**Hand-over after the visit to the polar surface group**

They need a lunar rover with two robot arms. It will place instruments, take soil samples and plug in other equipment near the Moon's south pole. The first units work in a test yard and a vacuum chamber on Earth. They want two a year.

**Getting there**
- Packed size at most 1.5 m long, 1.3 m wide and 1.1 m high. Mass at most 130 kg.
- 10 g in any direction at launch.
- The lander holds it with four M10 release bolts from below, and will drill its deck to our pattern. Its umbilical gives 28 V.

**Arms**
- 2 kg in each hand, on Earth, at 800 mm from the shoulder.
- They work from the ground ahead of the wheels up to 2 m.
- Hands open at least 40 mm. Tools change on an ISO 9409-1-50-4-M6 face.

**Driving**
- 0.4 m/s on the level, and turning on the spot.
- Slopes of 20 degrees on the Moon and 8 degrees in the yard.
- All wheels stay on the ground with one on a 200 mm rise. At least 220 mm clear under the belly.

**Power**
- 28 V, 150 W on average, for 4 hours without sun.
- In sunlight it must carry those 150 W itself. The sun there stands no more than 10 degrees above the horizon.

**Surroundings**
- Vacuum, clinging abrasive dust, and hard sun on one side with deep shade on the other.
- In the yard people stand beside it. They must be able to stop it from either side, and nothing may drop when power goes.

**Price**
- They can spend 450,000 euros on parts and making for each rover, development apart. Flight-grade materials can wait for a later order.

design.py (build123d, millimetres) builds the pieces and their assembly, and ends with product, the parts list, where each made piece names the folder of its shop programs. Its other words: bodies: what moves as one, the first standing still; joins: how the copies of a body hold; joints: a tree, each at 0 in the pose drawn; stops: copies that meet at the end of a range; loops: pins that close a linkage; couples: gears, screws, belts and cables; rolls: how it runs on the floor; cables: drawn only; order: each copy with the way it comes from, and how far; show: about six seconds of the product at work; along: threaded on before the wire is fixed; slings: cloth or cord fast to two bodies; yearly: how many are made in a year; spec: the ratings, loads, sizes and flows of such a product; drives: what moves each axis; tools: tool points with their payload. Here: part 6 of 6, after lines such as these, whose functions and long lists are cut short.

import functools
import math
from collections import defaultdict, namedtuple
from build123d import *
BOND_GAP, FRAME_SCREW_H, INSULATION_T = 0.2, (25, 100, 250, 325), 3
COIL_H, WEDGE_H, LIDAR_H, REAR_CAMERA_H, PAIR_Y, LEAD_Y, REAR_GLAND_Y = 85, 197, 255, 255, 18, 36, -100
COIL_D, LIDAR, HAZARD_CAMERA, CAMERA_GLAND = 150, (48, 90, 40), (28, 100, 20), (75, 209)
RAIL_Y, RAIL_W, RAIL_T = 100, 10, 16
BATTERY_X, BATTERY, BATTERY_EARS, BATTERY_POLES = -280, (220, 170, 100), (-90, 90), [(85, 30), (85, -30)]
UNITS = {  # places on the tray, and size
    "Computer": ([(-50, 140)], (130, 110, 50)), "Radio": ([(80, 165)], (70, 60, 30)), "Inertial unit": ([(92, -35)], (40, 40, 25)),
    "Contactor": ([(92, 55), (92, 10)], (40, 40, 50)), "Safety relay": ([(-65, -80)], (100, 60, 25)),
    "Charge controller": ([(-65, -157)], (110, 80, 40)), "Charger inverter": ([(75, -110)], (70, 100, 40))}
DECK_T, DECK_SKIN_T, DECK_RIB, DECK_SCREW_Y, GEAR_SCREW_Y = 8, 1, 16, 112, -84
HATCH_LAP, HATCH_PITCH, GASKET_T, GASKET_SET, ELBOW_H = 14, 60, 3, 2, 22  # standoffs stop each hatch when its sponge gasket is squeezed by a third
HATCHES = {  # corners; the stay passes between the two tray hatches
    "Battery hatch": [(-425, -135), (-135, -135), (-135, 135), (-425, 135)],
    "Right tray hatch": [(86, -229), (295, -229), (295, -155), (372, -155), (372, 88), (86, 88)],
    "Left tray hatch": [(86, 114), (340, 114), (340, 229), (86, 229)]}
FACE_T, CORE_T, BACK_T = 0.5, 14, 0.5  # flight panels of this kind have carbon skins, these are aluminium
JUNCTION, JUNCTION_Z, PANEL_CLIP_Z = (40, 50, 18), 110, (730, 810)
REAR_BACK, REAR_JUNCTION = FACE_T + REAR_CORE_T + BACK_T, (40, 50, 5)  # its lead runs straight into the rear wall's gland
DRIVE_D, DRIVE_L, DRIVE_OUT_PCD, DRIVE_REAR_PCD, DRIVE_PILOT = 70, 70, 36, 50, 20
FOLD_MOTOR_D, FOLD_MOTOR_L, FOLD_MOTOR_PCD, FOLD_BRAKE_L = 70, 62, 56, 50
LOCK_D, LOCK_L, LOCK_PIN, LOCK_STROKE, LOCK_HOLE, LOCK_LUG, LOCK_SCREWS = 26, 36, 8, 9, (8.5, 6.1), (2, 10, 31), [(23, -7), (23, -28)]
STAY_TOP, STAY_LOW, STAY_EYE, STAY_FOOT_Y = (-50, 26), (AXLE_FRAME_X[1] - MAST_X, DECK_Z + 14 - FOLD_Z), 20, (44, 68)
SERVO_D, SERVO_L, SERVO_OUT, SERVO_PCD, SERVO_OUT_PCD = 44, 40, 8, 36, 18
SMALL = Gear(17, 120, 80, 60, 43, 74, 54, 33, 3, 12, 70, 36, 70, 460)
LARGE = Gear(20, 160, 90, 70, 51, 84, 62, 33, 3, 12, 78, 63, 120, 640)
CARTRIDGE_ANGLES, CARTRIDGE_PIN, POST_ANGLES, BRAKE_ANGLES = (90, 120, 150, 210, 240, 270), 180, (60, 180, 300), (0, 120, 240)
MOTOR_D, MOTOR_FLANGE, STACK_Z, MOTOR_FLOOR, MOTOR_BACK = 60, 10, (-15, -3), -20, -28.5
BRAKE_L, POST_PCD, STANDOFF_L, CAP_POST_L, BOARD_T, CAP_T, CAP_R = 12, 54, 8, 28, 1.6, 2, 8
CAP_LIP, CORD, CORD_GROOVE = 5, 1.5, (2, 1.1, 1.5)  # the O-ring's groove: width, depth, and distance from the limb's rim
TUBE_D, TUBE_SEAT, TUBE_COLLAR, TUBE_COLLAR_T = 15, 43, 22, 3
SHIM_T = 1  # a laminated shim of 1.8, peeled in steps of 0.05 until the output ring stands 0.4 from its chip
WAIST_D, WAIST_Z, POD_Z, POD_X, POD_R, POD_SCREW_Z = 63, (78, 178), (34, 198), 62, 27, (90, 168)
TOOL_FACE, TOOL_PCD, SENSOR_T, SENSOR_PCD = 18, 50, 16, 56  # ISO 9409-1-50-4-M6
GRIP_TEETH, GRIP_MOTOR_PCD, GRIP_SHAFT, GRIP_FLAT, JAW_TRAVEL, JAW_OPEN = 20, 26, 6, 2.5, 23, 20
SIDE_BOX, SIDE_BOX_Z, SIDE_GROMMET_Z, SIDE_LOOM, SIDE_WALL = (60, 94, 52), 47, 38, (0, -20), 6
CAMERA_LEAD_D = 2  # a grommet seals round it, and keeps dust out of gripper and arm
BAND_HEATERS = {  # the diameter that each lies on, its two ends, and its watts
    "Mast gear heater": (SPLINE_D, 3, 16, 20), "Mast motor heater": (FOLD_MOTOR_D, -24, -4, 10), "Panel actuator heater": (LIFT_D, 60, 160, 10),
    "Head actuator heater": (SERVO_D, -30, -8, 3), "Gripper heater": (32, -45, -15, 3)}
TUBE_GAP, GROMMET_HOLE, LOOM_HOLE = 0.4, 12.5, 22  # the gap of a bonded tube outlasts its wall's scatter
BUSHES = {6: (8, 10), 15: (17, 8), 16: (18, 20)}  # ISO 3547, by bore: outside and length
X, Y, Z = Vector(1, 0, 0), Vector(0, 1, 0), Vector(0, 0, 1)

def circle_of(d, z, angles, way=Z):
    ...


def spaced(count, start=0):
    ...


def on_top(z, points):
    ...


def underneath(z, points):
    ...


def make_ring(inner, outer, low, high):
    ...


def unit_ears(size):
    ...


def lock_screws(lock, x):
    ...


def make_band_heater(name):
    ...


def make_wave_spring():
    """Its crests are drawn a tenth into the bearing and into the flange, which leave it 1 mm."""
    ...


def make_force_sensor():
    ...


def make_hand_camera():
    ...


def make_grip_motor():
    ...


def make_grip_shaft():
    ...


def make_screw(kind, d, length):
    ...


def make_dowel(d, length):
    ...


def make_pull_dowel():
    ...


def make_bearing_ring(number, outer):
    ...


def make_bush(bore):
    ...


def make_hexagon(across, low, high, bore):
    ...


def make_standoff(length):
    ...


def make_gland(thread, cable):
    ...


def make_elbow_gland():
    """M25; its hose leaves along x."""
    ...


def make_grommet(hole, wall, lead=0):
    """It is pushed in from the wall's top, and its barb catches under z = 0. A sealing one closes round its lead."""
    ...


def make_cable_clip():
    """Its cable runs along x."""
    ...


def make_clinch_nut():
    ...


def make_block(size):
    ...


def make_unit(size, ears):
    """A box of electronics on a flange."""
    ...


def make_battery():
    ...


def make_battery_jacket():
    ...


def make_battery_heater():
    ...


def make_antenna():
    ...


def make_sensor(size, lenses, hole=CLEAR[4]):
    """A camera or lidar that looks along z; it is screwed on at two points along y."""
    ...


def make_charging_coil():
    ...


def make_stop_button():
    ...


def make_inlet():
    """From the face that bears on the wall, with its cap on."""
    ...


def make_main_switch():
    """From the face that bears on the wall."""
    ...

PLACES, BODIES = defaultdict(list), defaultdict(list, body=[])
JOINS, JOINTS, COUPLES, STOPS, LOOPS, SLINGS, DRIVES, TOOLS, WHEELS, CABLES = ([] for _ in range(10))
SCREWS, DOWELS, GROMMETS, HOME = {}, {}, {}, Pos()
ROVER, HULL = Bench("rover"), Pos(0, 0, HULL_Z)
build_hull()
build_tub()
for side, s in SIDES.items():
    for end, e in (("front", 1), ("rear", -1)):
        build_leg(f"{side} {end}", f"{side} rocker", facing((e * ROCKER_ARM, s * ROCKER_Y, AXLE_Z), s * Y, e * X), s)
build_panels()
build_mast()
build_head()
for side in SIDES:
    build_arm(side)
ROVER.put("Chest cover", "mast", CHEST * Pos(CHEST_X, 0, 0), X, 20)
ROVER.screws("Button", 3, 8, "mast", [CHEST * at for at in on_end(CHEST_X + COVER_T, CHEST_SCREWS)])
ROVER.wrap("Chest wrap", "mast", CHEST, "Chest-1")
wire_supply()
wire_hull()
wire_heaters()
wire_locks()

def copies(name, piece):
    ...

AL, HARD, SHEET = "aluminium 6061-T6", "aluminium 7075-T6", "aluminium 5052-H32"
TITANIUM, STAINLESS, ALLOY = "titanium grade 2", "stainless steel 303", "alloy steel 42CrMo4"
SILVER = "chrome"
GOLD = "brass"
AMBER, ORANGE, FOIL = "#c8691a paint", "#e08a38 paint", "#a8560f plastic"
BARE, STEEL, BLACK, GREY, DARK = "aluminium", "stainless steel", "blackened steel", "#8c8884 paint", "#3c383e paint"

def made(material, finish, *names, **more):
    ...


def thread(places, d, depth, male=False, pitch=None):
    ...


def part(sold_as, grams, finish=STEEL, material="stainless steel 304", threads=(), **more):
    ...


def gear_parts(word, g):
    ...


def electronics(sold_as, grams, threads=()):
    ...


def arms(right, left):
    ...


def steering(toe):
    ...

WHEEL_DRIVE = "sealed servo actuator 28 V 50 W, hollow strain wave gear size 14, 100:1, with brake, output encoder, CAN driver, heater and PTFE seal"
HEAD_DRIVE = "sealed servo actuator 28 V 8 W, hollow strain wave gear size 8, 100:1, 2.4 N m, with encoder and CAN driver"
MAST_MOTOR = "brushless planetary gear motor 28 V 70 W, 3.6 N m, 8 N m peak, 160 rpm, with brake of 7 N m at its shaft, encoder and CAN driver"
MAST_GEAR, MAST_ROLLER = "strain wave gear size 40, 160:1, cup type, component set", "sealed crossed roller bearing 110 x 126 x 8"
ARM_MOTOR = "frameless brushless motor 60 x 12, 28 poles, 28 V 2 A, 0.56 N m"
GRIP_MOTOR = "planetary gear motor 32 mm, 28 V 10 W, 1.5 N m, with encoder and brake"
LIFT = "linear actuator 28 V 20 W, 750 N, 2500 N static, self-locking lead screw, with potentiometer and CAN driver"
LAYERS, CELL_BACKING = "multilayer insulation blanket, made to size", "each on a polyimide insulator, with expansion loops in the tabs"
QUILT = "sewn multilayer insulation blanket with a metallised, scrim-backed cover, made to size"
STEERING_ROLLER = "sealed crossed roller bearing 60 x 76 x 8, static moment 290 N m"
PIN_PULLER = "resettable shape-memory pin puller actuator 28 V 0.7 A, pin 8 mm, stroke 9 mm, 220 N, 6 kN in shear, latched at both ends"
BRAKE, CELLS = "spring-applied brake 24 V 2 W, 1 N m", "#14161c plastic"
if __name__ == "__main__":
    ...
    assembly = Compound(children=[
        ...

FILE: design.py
        *copies("Encoder shim", make_ring(TUBE_D + 0.2, TUBE_COLLAR - 0.2, 0, SHIM_T)),  # Encoder shim
        *copies("Heater", make_ring(MOTOR_D + 4.04, MOTOR_D + 4.6, MOTOR_BACK + 1, MOTOR_FLOOR - 0.5)),  # Heater
        *copies("Mast gear heater", make_band_heater("Mast gear heater")),  # Mast gear heater
        *copies("Mast motor heater", make_band_heater("Mast motor heater")),  # Mast motor heater
        *copies("Panel actuator heater", make_band_heater("Panel actuator heater")),  # Panel actuator heater
        *copies("Head actuator heater", make_band_heater("Head actuator heater")),  # Head actuator heater
        *copies("Gripper heater", make_band_heater("Gripper heater")),  # Gripper heater
        *copies("Wave spring", make_wave_spring()),  # Wave spring
        *copies("Force sensor", make_force_sensor()),  # Force sensor
        *copies("Gripper motor", make_grip_motor()),  # Gripper motor
        *copies("Gripper motor shaft", make_grip_shaft()),  # Gripper motor shaft
        *copies("Gripper driver", make_block((40, 60, 16))),  # Gripper driver
        *copies("Hand camera", make_hand_camera()),  # Hand camera
        *copies("Arm controller", make_block((60, 2 * POD_R - 4.1, 16))),  # Arm controller
        *copies("Camera electronics", make_block((40, 56, 20))),  # Camera electronics
        *copies("Stereo camera", make_sensor((40, 110, 18), (-38, 38), 4)),  # Stereo camera
        *copies("Hazard camera", make_sensor(HAZARD_CAMERA, (-38, 38))),  # Hazard camera
        *copies("Lidar", make_sensor(LIDAR, (0,))),  # Lidar
        *copies("Charging coil", make_charging_coil()),  # Charging coil
        *copies("Battery", make_battery()),  # Battery
        *copies("Battery heater", make_battery_heater()),  # Battery heater
        *copies("Battery jacket", make_battery_jacket()),  # Battery jacket
        *copies("Battery pad", make_block((*BATTERY[:2], INSULATION_T))),  # Battery pad
        *copies("Battery spacer", make_ring(4.3, RAIL_W, 0, INSULATION_T)),  # Battery spacer
        *copies("Computer", make_unit(UNITS["Computer"][1], unit_ears(UNITS["Computer"][1]))),  # Computer
        *copies("Radio", make_unit(UNITS["Radio"][1], unit_ears(UNITS["Radio"][1]))),  # Radio
        *copies("Antenna", make_antenna()),  # Antenna
        *copies("Contactor", make_unit(UNITS["Contactor"][1], unit_ears(UNITS["Contactor"][1]))),  # Contactor
        *copies("Safety relay", make_unit(UNITS["Safety relay"][1], unit_ears(UNITS["Safety relay"][1]))),  # Safety relay
        *copies("Inertial unit", make_unit(UNITS["Inertial unit"][1], unit_ears(UNITS["Inertial unit"][1]))),  # Inertial unit
        *copies("Charge controller", make_unit(UNITS["Charge controller"][1], unit_ears(UNITS["Charge controller"][1]))),  # Charge controller
        *copies("Charger inverter", make_unit(UNITS["Charger inverter"][1], unit_ears(UNITS["Charger inverter"][1]))),  # Charger inverter
        *copies("Stop button", make_stop_button()),  # Stop button
        *copies("Main switch", make_main_switch()),  # Main switch
        *copies("Charging inlet", make_inlet()),  # Charging inlet
        *copies("Lock nut M22", make_hexagon(28, 0, 6, 22)),  # Lock nut M22
        *copies("Junction box", make_block(JUNCTION)),  # Junction box
        *copies("Rear junction box", make_block(REAR_JUNCTION)),  # Rear junction box
        *copies("Cable clip", make_cable_clip()),  # Cable clip
        *copies("Clinch nut M3", make_clinch_nut()),  # Clinch nut M3
        *copies("Clinch standoff M3x3", make_ring(3, 4.2, 0, DECK_SKIN_T + GASKET_SET)),  # Clinch standoff M3x3
        *copies("Elbow gland M25", make_elbow_gland()),  # Elbow gland M25
        *copies("Gland M12", make_gland(12, 5.5)),  # Gland M12
        *copies("Gland M25", make_gland(25, 18)),  # Gland M25
        *copies("Gland nut M12", make_hexagon(18, 0, 6, 12)),  # Gland nut M12
        *copies("Gland nut M25", make_hexagon(30, 0, 6, 25)),  # Gland nut M25
        *copies("Standoff M3x8", make_standoff(STANDOFF_L)),  # Standoff M3x8
        *copies("Standoff M3x28", make_standoff(CAP_POST_L)),  # Standoff M3x28
        *copies("Dry bush 6", make_bush(6)),  # Dry bush 6
        *copies("Dry bush 15", make_bush(15)),  # Dry bush 15
        *copies("Dry bush 16", make_bush(16)),  # Dry bush 16
        *copies("Bearing 16006 inner ring", make_bearing_ring(16006, False)),  # Bearing 16006 inner ring
        *copies("Bearing 16006 outer ring", make_bearing_ring(16006, True)),  # Bearing 16006 outer ring
        *copies("Bearing 6005 inner ring", make_bearing_ring(6005, False)),  # Bearing 6005 inner ring
        *copies("Bearing 6005 outer ring", make_bearing_ring(6005, True)),  # Bearing 6005 outer ring
        *copies("Bearing 6801 inner ring", make_bearing_ring(6801, False)),  # Bearing 6801 inner ring
        *copies("Bearing 6801 outer ring", make_bearing_ring(6801, True)),  # Bearing 6801 outer ring
        *copies("Bearing 6804 inner ring", make_bearing_ring(6804, False)),  # Bearing 6804 inner ring
        *copies("Bearing 6804 outer ring", make_bearing_ring(6804, True)),  # Bearing 6804 outer ring
        *copies("Button screw M3x6, thread lock", make_screw("Button", 3, 6)),  # Button screw M3x6, thread lock
        *copies("Button screw M3x8, thread lock", make_screw("Button", 3, 8)),  # Button screw M3x8, thread lock
        *copies("Button screw M3x10, thread lock", make_screw("Button", 3, 10)),  # Button screw M3x10, thread lock
        *copies("Button screw M3x12, thread lock", make_screw("Button", 3, 12)),  # Button screw M3x12, thread lock
        *copies("Button screw M3x20, thread lock", make_screw("Button", 3, 20)),  # Button screw M3x20, thread lock
        *copies("Button screw M3x25, thread lock", make_screw("Button", 3, 25)),  # Button screw M3x25, thread lock
        *copies("Button screw M4x8, thread lock", make_screw("Button", 4, 8)),  # Button screw M4x8, thread lock
        *copies("Button screw M4x10, thread lock", make_screw("Button", 4, 10)),  # Button screw M4x10, thread lock
        *copies("Button screw M4x12, thread lock", make_screw("Button", 4, 12)),  # Button screw M4x12, thread lock
        *copies("Button screw M4x16, thread lock", make_screw("Button", 4, 16)),  # Button screw M4x16, thread lock
        *copies("Button screw M4x25, thread lock", make_screw("Button", 4, 25)),  # Button screw M4x25, thread lock
        *copies("Button screw M5x16, thread lock", make_screw("Button", 5, 16)),  # Button screw M5x16, thread lock
        *copies("Button screw M5x20, thread lock", make_screw("Button", 5, 20)),  # Button screw M5x20, thread lock
        *copies("Cap screw M3x8, thread lock", make_screw("Cap", 3, 8)),  # Cap screw M3x8, thread lock
        *copies("Cap screw M3x12, thread lock", make_screw("Cap", 3, 12)),  # Cap screw M3x12, thread lock
        *copies("Cap screw M3x25, thread lock", make_screw("Cap", 3, 25)),  # Cap screw M3x25, thread lock
        *copies("Cap screw M4x16, thread lock", make_screw("Cap", 4, 16)),  # Cap screw M4x16, thread lock
        *copies("Cap screw M4x30, thread lock", make_screw("Cap", 4, 30)),  # Cap screw M4x30, thread lock
        *copies("Cap screw M4x50, thread lock", make_screw("Cap", 4, 50)),  # Cap screw M4x50, thread lock
        *copies("Cap screw M5x12, thread lock", make_screw("Cap", 5, 12)),  # Cap screw M5x12, thread lock
        *copies("Cap screw M5x16, thread lock", make_screw("Cap", 5, 16)),  # Cap screw M5x16, thread lock
        *copies("Cap screw M5x20, thread lock", make_screw("Cap", 5, 20)),  # Cap screw M5x20, thread lock
        *copies("Cap screw M5x30, thread lock", make_screw("Cap", 5, 30)),  # Cap screw M5x30, thread lock
        *copies("Cap screw M5x90, thread lock", make_screw("Cap", 5, 90)),  # Cap screw M5x90, thread lock
        *copies("Cap screw M6x12, thread lock", make_screw("Cap", 6, 12)),  # Cap screw M6x12, thread lock
        *copies("Cap screw M6x16, thread lock", make_screw("Cap", 6, 16)),  # Cap screw M6x16, thread lock
        *copies("Cap screw M6x20, thread lock", make_screw("Cap", 6, 20)),  # Cap screw M6x20, thread lock
        *copies("Cap screw M6x25, thread lock", make_screw("Cap", 6, 25)),  # Cap screw M6x25, thread lock
        *copies("Cap screw M6x30, thread lock", make_screw("Cap", 6, 30)),  # Cap screw M6x30, thread lock
        *copies("Cap screw M6x40, thread lock", make_screw("Cap", 6, 40)),  # Cap screw M6x40, thread lock
        *copies("Cap screw M10x25, thread lock", make_screw("Cap", 10, 25)),  # Cap screw M10x25, thread lock
        *copies("Cap screw M10x30, thread lock", make_screw("Cap", 10, 30)),  # Cap screw M10x30, thread lock
        *copies("Grommet 12x3", make_grommet(GROMMET_HOLE, 3)),  # Grommet 12x3
        *copies("Grommet 22x3", make_grommet(LOOM_HOLE, 3)),  # Grommet 22x3
        *copies("Grommet 22x6", make_grommet(LOOM_HOLE, SIDE_WALL)),  # Grommet 22x6
        *copies("Sealing grommet", make_grommet(GROMMET_HOLE, 3, CAMERA_LEAD_D)),  # Sealing grommet
        *copies("Dowel 4x10", make_dowel(4, 10)),  # Dowel 4x10
        *copies("Pull dowel 5x10", make_pull_dowel()),  # Pull dowel 5x10
        *copies("Dowel 6x12", make_dowel(6, 12)),  # Dowel 6x12
        *copies("Dowel 6x16", make_dowel(6, 16)),  # Dowel 6x16
        *copies("Dowel 6x40", make_dowel(6, 40)),  # Dowel 6x40
        *copies("Dowel 6x60", make_dowel(6, 60)),  # Dowel 6x60
        *copies("Dowel 8x26", make_dowel(8, 26)),  # Dowel 8x26
        *copies("Dowel 8x50", make_dowel(8, 50)),  # Dowel 8x50
        *copies("Dowel 8x80", make_dowel(8, 80)),  # Dowel 8x80
    ])

# Supply and signals
#   Battery 28.8 V with its 60 A fuse, through one pole of the main switch to the power board; both panels and the inlet on the hull's left side (ground supply or the
#     lander's umbilical, with a data lead to the computer) charge it through the charge controller (15 A) and the other pole, so that the switch leaves the whole rover dead.
#     Each branch has a blade fuse on the board, of the 58 V kind: the full battery stands at 33.6 V.
#   Standing rail 28 V, 15 A with all on: computer 1.3 A (with inertial unit, lidar and hazard cameras), radio 0.3 A (coaxial lead to the antenna), charger inverter 3.6 A
#     with its coil, battery heater 0.7 A, mast encoder 0.1 A, safety relay 0.5 A; and, by a third core in each CAN lead, the logic, thermistors and heaters of all drives,
#     which so stay warm through a stop: each arm 1.6 A (fuse 2.5 A), each leg 0.5 A, fold 1.1 A, head 0.5 A (with the stereo camera), lift 0.4 A.
#   Drive rail 28 V, motors and brakes only, 49 A with every drive at its rating, behind two contactors in series; the controller keeps both rails together under 55 A.
#     Each stop button opens both channels of the safety relay, which drops both contactors and the precharge relay, checks the mirror contacts, and waits for a reset by
#     the operator. The coils return through switches on the power board, so the computer can drop them too. It closes the first contactor, sees that the rail stays dead,
#     charges the unloaded rail through the relay and a resistor (99% in 0.15 s), closes the second and drops the relay. Without power all brakes close.
#     left arm, right arm, 15 A each (fuse 20 A, to which the controller limits the sum of the peaks; wire 3.3 mm2 for 25 A in vacuum, plugs 23 A): through the mast hose,
#       then board to board through the bores. Each driver board feeds its motor (2 A, 4.5 A peak) and brake through a fuse of 7 A and its heater through one of 0.5 A,
#       reads both encoder rings, and keeps the count of turns through a loss of power; the chain ends at the gripper driver, which serves the gripper motor with its heater,
#       the force sensor and the hand camera. That camera sends only the poses that it finds.
#     head 0.6 A: pan actuator and tilt actuator; a data lead of its own runs from the computer to the camera electronics.
#     fold 2.5 A (fuse 7.5 A): mast motor with its brake.        lift 0.7 A: panel actuator.
#     four legs, 3.6 A each (10 A peak, fuse 10 A): steering actuator, then hub actuator.
#     launch locks 2.8 A for a moment (fuse 5 A): the mast's and the three on the panel, each lead fired by a switch of its own on the power board.
#   Six CAN buses, each a line with a terminator at both ends: each arm, from the power board to the gripper driver; the legs of each side, from hub to hub;
#     mast motor to mast encoder; panel actuator to head.
product = {
    "name": "Lunar rover with two robot arms",
    "yearly": 2,
    "pieces": {
        **made(SHEET, AMBER, "Hull skin", "Front skin", "Rear wall", "Rear side wall right", "Rear side wall left", "Middle wall", "Front side wall right",
               "Front side wall left", "Front wall", "Corner strap", "Seam strap", "Panel face", "Rear panel face", "Antenna bracket"),
        **made(AL, BARE, "Hull frame", "Rear frame", "Axle frame", "Rail", "Tray", "Hinge insert", "Clevis insert", "Clevis", "Panel lug", "Mast rest", "Rear panel post", "Inner bearing plate",
               "Outer bearing plate", "Pinion spacer", "Cleat", "Cable tube", "Hard point", "Camera wedge", "Kingpin plate", "Kingpin cup"),
        **made(AL, AMBER, "Hinge post", "Deck frame", "Rocker hub", "Rocker knuckle", "Rocker tube"),
        **made("FR4", "green plastic", "Power board", "Driver board"),
        **made(SHEET, ORANGE, "Deck skin", *HATCHES),
        **made("foam", "#c8691a plastic", *[f"{name} gasket" for name in HATCHES]),
        **made("PET", FOIL, "Rear side blanket right", "Rear side blanket left", "Middle blanket", "Front side blanket", "Front blanket", "Hull blanket right", "Hull blanket left", "Nose blanket"),
        **made("PET", "#d9a21b plastic", "Edge blanket"),
        **made(SHEET, GOLD, "Panel back", "Rear panel back"),
        **made(AL, GOLD, "Fixed leaf", "Panel leaf", "Hinge beam", "Shoulder motor housing", "Arm motor housing"),
        **made(STAINLESS, STEEL, "Hinge sleeve", "Head pivot", "Gripper pinion", "Lock bush"),
        **made(ALLOY, BLACK, "Rocker shaft", "Clamp ring", "Differential wheel", "Differential pinion"),
        **made("phosphor bronze", "phosphor bronze", "Jaw rack"),
        **made("stainless steel 304", STEEL, "Jaw cover"),
        **made(SHEET, "black paint", "Head radiator"),
        **made(AL, GREY, "Leg flange", "Leg tube", "Fork"),
        **made(AL, DARK, "Steering housing"),
        **made(SHEET, BARE, "Wheel rim", "Wheel disc", "Stow beam"),
        **made(AL, BARE, "Mast base", "Gear cheek", "Bearing cheek", "Mast hub", "Mast socket", "Mast tube", "Mast collar", "Stay", "Stay foot", "Chest", "Yoke",
               "Head", "Head box", "Crossbar", "Shoulder limb", "Shoulder cap", "Arm limb", "Arm cap", "Upper arm", "Forearm", "Gripper body", "Palm", "Jaw guide",
               "Side box"),
        **made(HARD, BARE, "Bearing carrier", "Tool flange", "Finger", "Stop post", "Kingpin"),
        **made(TITANIUM, STEEL, "Trunnion", "Motor shaft"),
        **made(SHEET, BARE, "Chest cover", "Head face", "Camera bracket"),
        **made(HARD, GOLD, "Shoulder output flange", "Arm output flange"),
        **made("PA12", "#dcdee2 paint", "Forearm pod"),
        **made("silicone", "grey plastic", "Finger pad"),
        **made(ALLOY, BLACK, "Pinion pin"),
        **made("stainless steel 17-4PH", STEEL, "Hinge pin"),
        **{name: part(LAYERS, grams, FOIL, "PET") for name, grams in (("Hull insulation right", 100), ("Hull insulation left", 100), ("Belly insulation", 145),
                                                                        ("Nose insulation", 40), ("Rear insulation", 47), ("Battery jacket", 40), ("Battery pad", 12))},
        **{f"{name} wrap": part(QUILT, grams, SILVER, "fabric") for name, grams in (("Mast", 20), ("Socket", 7), ("Gear", 4), ("Chest", 28), ("Head", 5), ("Yoke", 1), ("Crossbar", 11), ("Shoulder joint", 12),
                                                                                     ("Arm joint", 11), ("Upper arm", 7), ("Forearm", 11), ("Gripper", 13))},
        "Foot cover": part(LAYERS, 1, SILVER, "PET"),
        **{f"{name} film": part("self-adhesive radiator film of back-silvered polyester, absorptance 0.1, emittance 0.8, cut to size", grams, SILVER, "PET")
           for name, grams in (("Head", 2.2), ("Head box", 2.8), ("Shoulder cap", 1.5), ("Arm cap", 1.2), ("Side box", 1.8))},
        **{name: part(f"foil-backed film heater 28 V {watts} W with thermostat and thermal fuse", 2 + watts / 2, BARE, "PET") for name, (*_, watts) in BAND_HEATERS.items()},
        **{f"{name} saddle liner": part("silicone edge channel for 4 mm sheet", 3, "grey plastic", "silicone") for name in ("Forearm", "Mast")},
        "Pin puller case": part(PIN_PULLER, 75, BARE, AL, thread(lock_screws(HOME, LOCK_LUG[0]), 6, LOCK_LUG[1] - LOCK_LUG[0])), "Pin puller pin": part(PIN_PULLER, 17),
        "Potted insert M4": part("potted insert M4 for a 14 mm honeycomb core", 5, BARE, AL, thread([HOME], 4, CORE_T)),
        "Steering bearing inner ring": part(STEERING_ROLLER, 40), "Steering bearing outer ring": part(STEERING_ROLLER, 50),
        **{f"{word} cap O-ring": part(f"silicone O-ring {g.d - 4} x {CORD}", 0.5, "red plastic", "silicone") for word, g in (("Shoulder", LARGE), ("Arm", SMALL))},
        "Lead seal": part("slit silicone sealing insert 8.5 mm, for two leads", 0.3, "black rubber", "silicone"),
        "Cable sleeve": part("nylon tube 9 x 6, cut to length", 2, "white plastic", "PA6"),
        "Encoder shim": part("laminated shim ring 15.2 x 21.8 x 1.8, peelable in layers of 0.05", 0.5, BARE, AL),
        "Pull dowel 5x10": part("hardened dowel with M3 puller thread, DIN 7979 D 5 x 10", 1.2, material="bearing steel 100Cr6"),
        "Charging inlet": part("sealed circular receptacle with dust cap, 2 poles of 23 A and 6 for data", 45, BARE, AL, thread([HOME], 22, 12, True, 1.5)),
        "Mast band": part("stainless band clamp 5 mm", 6), "Rest pad": part("self-adhesive silicone strip 16 x 3", 4, "grey plastic", "silicone"),
        "Actuator boot": part("sewn gaiter of PTFE-coated glass cloth, 72 to 36 mm, with flange and draw cord", 15, "#c8691a plastic", "fabric"),
        "Panel core": part("aluminium honeycomb core 14 mm, 50 kg/m3, cut to size", 650, GOLD, SHEET),
        "Rear panel core": part("aluminium honeycomb core 12 mm, 50 kg/m3, cut to size", 200, GOLD, SHEET),
        **{f"Cell string of {n}": part(f"string of {n} triple-junction solar cells 50 x 33, {CELL_BACKING}", 2 * n, CELLS, "glass") for n in (3, 7, 24)},
        **{f"Rear cell string of {n}": part(f"string of {n} triple-junction solar cells 52 x 35, {CELL_BACKING}", 2 * n, CELLS, "glass") for n in (5, 8)},
        "Panel actuator case": part(LIFT, 700, BARE, AL), "Panel actuator rod": part(LIFT, 200),
        "Drive actuator case": part(WHEEL_DRIVE, 640, GREY, AL, thread(circle_of(DRIVE_REAR_PCD, -DRIVE_L, spaced(4, 45), -Z), 5, 10)),
        "Drive actuator output": part(WHEEL_DRIVE, 140, threads=thread(circle_of(DRIVE_OUT_PCD, 0, spaced(6)), 4, 10)),
        "Head actuator case": electronics(HEAD_DRIVE, 150, thread(circle_of(SERVO_PCD, 0, spaced(4, 45)), 3, 7)),
        "Head actuator output": part(HEAD_DRIVE, 40, threads=thread(circle_of(SERVO_OUT_PCD, SERVO_OUT, spaced(4, 45)), 3, 8)),
        "Mast motor stator": part(MAST_MOTOR, 800, BARE, AL, thread(circle_of(FOLD_MOTOR_PCD, 0, spaced(4, 45)), 5, 11)),
        "Mast motor rotor": part(MAST_MOTOR, 380), "Mast motor brake": electronics(MAST_MOTOR, 300),
        "Mast encoder": electronics("absolute hollow encoder, 19 bit, CAN", 50), "Mast encoder ring": part("absolute hollow encoder, 19 bit, CAN", 25),
        "Rod end": part("rod end M6 male", 20, threads=thread([Pos(0, 0, STAY_EYE + 14)], 6, 14, True)),
        "Mast circular spline": part(MAST_GEAR, 780), "Mast flexspline": part(MAST_GEAR, 220), "Mast wave generator": part(MAST_GEAR, 700),
        "Mast roller bearing inner ring": part(MAST_ROLLER, 70), "Mast roller bearing outer ring": part(MAST_ROLLER, 80),
        **gear_parts("Shoulder", LARGE), **gear_parts("Arm", SMALL),
        **{f"{word} lip seal": part(f"PTFE lip seal {g.spigot + 4} x {g.d} x 4", 4, "white plastic", "PTFE", flexible=True) for word, g in (("Shoulder", LARGE), ("Arm", SMALL))},
        "Motor stator": part(ARM_MOTOR, 148, "copper", "copper"), "Motor rotor": part(ARM_MOTOR, 42, "blackened steel"),
        "Brake": part(BRAKE, 100, "blackened steel", threads=thread(circle_of(POST_PCD, -BRAKE_L, POST_ANGLES, -Z), 3, 7)), "Brake disc": part(BRAKE, 18),
        "Motor encoder ring": part("magnetic encoder ring 47 mm, 28 poles, axially poled, on its hub", 15, "black plastic", AL),
        "Output encoder ring": part("magnetic nonius ring 34 mm, 32 and 31 pole pairs", 5, "black plastic", AL),
        "Heater": part("film heater 28 V 4 W with thermistor", 2, "#d08a20 plastic", "PET"), "Wave spring": part("wave spring for a 32 mm bearing", 0.6, material="stainless spring steel 301", flexible=True),
        "Force sensor": part("six-axis force and torque sensor, 300 N, ISO 9409-1-50-4-M6", 170, BARE, AL, thread(circle_of(SENSOR_PCD, SENSOR_T, spaced(4)), 5, 9)),
        "Gripper motor": part(GRIP_MOTOR, 220, threads=thread(circle_of(GRIP_MOTOR_PCD, 0, spaced(4, 45)), 3, 7)), "Gripper motor shaft": part(GRIP_MOTOR, 9),
        "Gripper driver": electronics("motor driver module 28 V 2 A with CAN, its terminator and sensor inputs", 40),
        "Hand camera": part("camera module with target tracking, 5 V 1 W", 60, BARE, AL, thread(on_top(0, [(0, -14), (0, 14)]), 3, 7)),
        "Arm controller": electronics("single-board controller module 28 V 3 W with CAN", 50), "Camera electronics": electronics("camera interface module 28 V 3 W", 60),
        "Stereo camera": part("stereo camera 5 V 2 W", 130, BARE, AL, thread(underneath(0, [(0, -PAIR_Y), (0, PAIR_Y)]), 4, 10)),
        "Hazard camera": part("stereo hazard camera 5 V 2 W, field 120 x 90 degrees", 90, AMBER, AL), "Lidar": electronics("solid-state lidar 12 V 6 W", 260),
        "Charging coil": part("wireless charging coil 100 W", 600, "#d9d4c8 plastic", "PA6"),
        "Battery": electronics("lithium-ion battery 28.8 V 28 Ah, with handle, 60 A fuse, protection circuit and thermistor", 4950),
        "Battery heater": part("film heater 28 V 20 W with thermostat and thermal fuse", 12, "#d08a20 plastic", "PET"), "Battery spacer": part("insulating spacer 4.3 x 10 x 3", 0.4, "green plastic", "PA6-GF30"),
        "Antenna": part("S-band sleeve dipole antenna with coaxial socket", 60, "white plastic", "PA6", thread([HOME], 12, 12, True, 1.5)),
        "Contactor": electronics("hermetic contactor 48 V 80 A, coil 28 V 2 W with suppressor, mirror contact", 130),
        "Safety relay": electronics("two-channel safety relay 28 V 2 W with feedback loop and monitored reset", 150),
        "Computer": electronics("rugged computer 28 V 20 W with six CAN ports", 800), "Radio": electronics("S-band radio 28 V 8 W", 200), "Inertial unit": electronics("inertial measurement unit 5 V 1 W", 60),
        "Charge controller": electronics("solar charge controller 28 V 15 A, two panel inputs and a fused DC input of 28 V that it steps up to 33.6 V", 400), "Charger inverter": electronics("wireless charger inverter 28 V 100 W", 380),
        "Stop button": part("emergency stop button 22 mm, latching, two normally closed contacts", 50, "red plastic", "PA6", thread([HOME], 22, 12, True, 1.5)),
        "Main switch": part("battery isolator switch with key, two poles, 48 V 63 A", 160, "black plastic", "PA6", thread([Pos(0, 0, 14)], 22, 14, True, 1.5)),
        "Junction box": part("solar junction box with blocking diodes and cord grip", 40, "black plastic", "PA6"),
        "Rear junction box": part("flat potted solar junction box with blocking diodes of 1 A", 15, "black plastic", "PA6"),
        **{name: part(f"push-in grommet for a {hole} mm hole in a {wall} mm wall", 1, "black rubber", "silicone") for name, (hole, wall) in GROMMETS.items()},
        "Sealing grommet": part(f"slit push-in sealing grommet for a {GROMMET_HOLE} mm hole in a 3 mm wall and a lead of {CAMERA_LEAD_D} mm", 1, "black rubber", "silicone"),
        "Cable clip": part("cable clip for 4 to 5 mm", 1, "black plastic", "PA6"),
        "Clinch nut M3": {"bought": "CLINCH M3"}, "Clinch standoff M3x3": {"bought": "STANDOFF M3x3"},
        "Lock nut M22": part("lock nut M22x1.5", 4, "black plastic", "PA6", thread([Pos(0, 0, 6)], 22, 6, pitch=1.5)),
        "Gland M12": {"bought": "GLAND M12", "finish": "black plastic"}, "Gland nut M12": {"bought": "ISO4035 M12x1.5"},
        "Gland M25": part("cable gland M25x1.5", 16, "black plastic", "PA6", thread([HOME], 25, 8, True, 1.5)),

        "Elbow gland M25": part("cable gland M25x1.5 with 90 degree elbow", 30, "black plastic", "PA6", thread([HOME], 25, 8, True, 1.5)),
        "Gland nut M25": part("lock nut M25x1.5", 4, "black plastic", "PA6", thread([Pos(0, 0, 6)], 25, 6, pitch=1.5)),
        **{f"Standoff M3x{n}": part(f"hexagon standoff M3 x {n}, male and female", 1, BARE, AL, thread([HOME], 3, 6, True) + thread([Pos(0, 0, n)], 3, 6.5)) for n in (STANDOFF_L, CAP_POST_L)},
        **{f"Dry bush {bore}": part(f"PTFE-lined dry bush {bore} x {d} x {length}, ISO 3547", round(0.024 * bore * length), "phosphor bronze", "phosphor bronze") for bore, (d, length) in BUSHES.items()},
        **{f"Bearing {n} {ring} ring": {"bought": f"BEARING {n}"} for n in (6005, 6801, 6804) for ring in ("inner", "outer")},  # all bearings are filled with PFPE vacuum grease
        **{f"Bearing 16006 {ring} ring": part("ball bearing 16006, 30 x 55 x 9", grams, material="bearing steel 100Cr6") for ring, grams in (("inner", 30), ("outer", 55))},
        **{name: {"bought": f"{'ISO4762' if kind == 'Cap' else 'ISO7380'} M{d}x{length}", "finish": "zinc steel"} for name, (kind, d, length) in SCREWS.items()},  # class 10.9, zinc flake
        **{name: {"bought": f"ISO2338 {d}x{length}", "material": "bearing steel 100Cr6"} for name, (d, length) in DOWELS.items()},
    },
    "bodies": dict(BODIES), "joins": JOINS, "joints": JOINTS, "couples": COUPLES, "stops": STOPS, "loops": LOOPS, "slings": SLINGS,
    "drives": DRIVES, "tools": TOOLS, "cables": CABLES, "order": ROVER.steps,
    "rolls": {"along": [1, 0, 0], "wheels": WHEELS},
    "show": [
        {"move": {"roll": 400, "head pan": -35}, "seconds": 1.2},
        {"move": {**steering(30), "panel lift": -25, "head pan": 0, **arms((10, -27, -23, -84, -22, -34, 30), (-36, 19, -2, 12, -5, -18, -30))}, "seconds": 1.4},
        {"move": {"mast fold": 85, "head tilt": 5, **arms((38, -29, -25, -104, -44, -29, 60), (-71, 18, 2, 29, 30, -28, -60))}, "seconds": 1.8},
        {"move": {"right grip": -110, "left grip": -110}, "seconds": 0.6},
        {"move": {"mast fold": 0, "head tilt": 30, **arms((10, -27, -23, -84, -22, -34, 0), (-36, 19, -2, 12, -5, -18, 0))}, "seconds": 1.8}],
    "spec": {"grams": 100000, "volts": 28, "watts": 150, "run_hours": 4,
             "hot": {"Battery heater-1": 30, **{f"{name}-{k + 1}": 40 for name in ("Heater", *BAND_HEATERS) for k in range(len(PLACES[name]))}}},
}
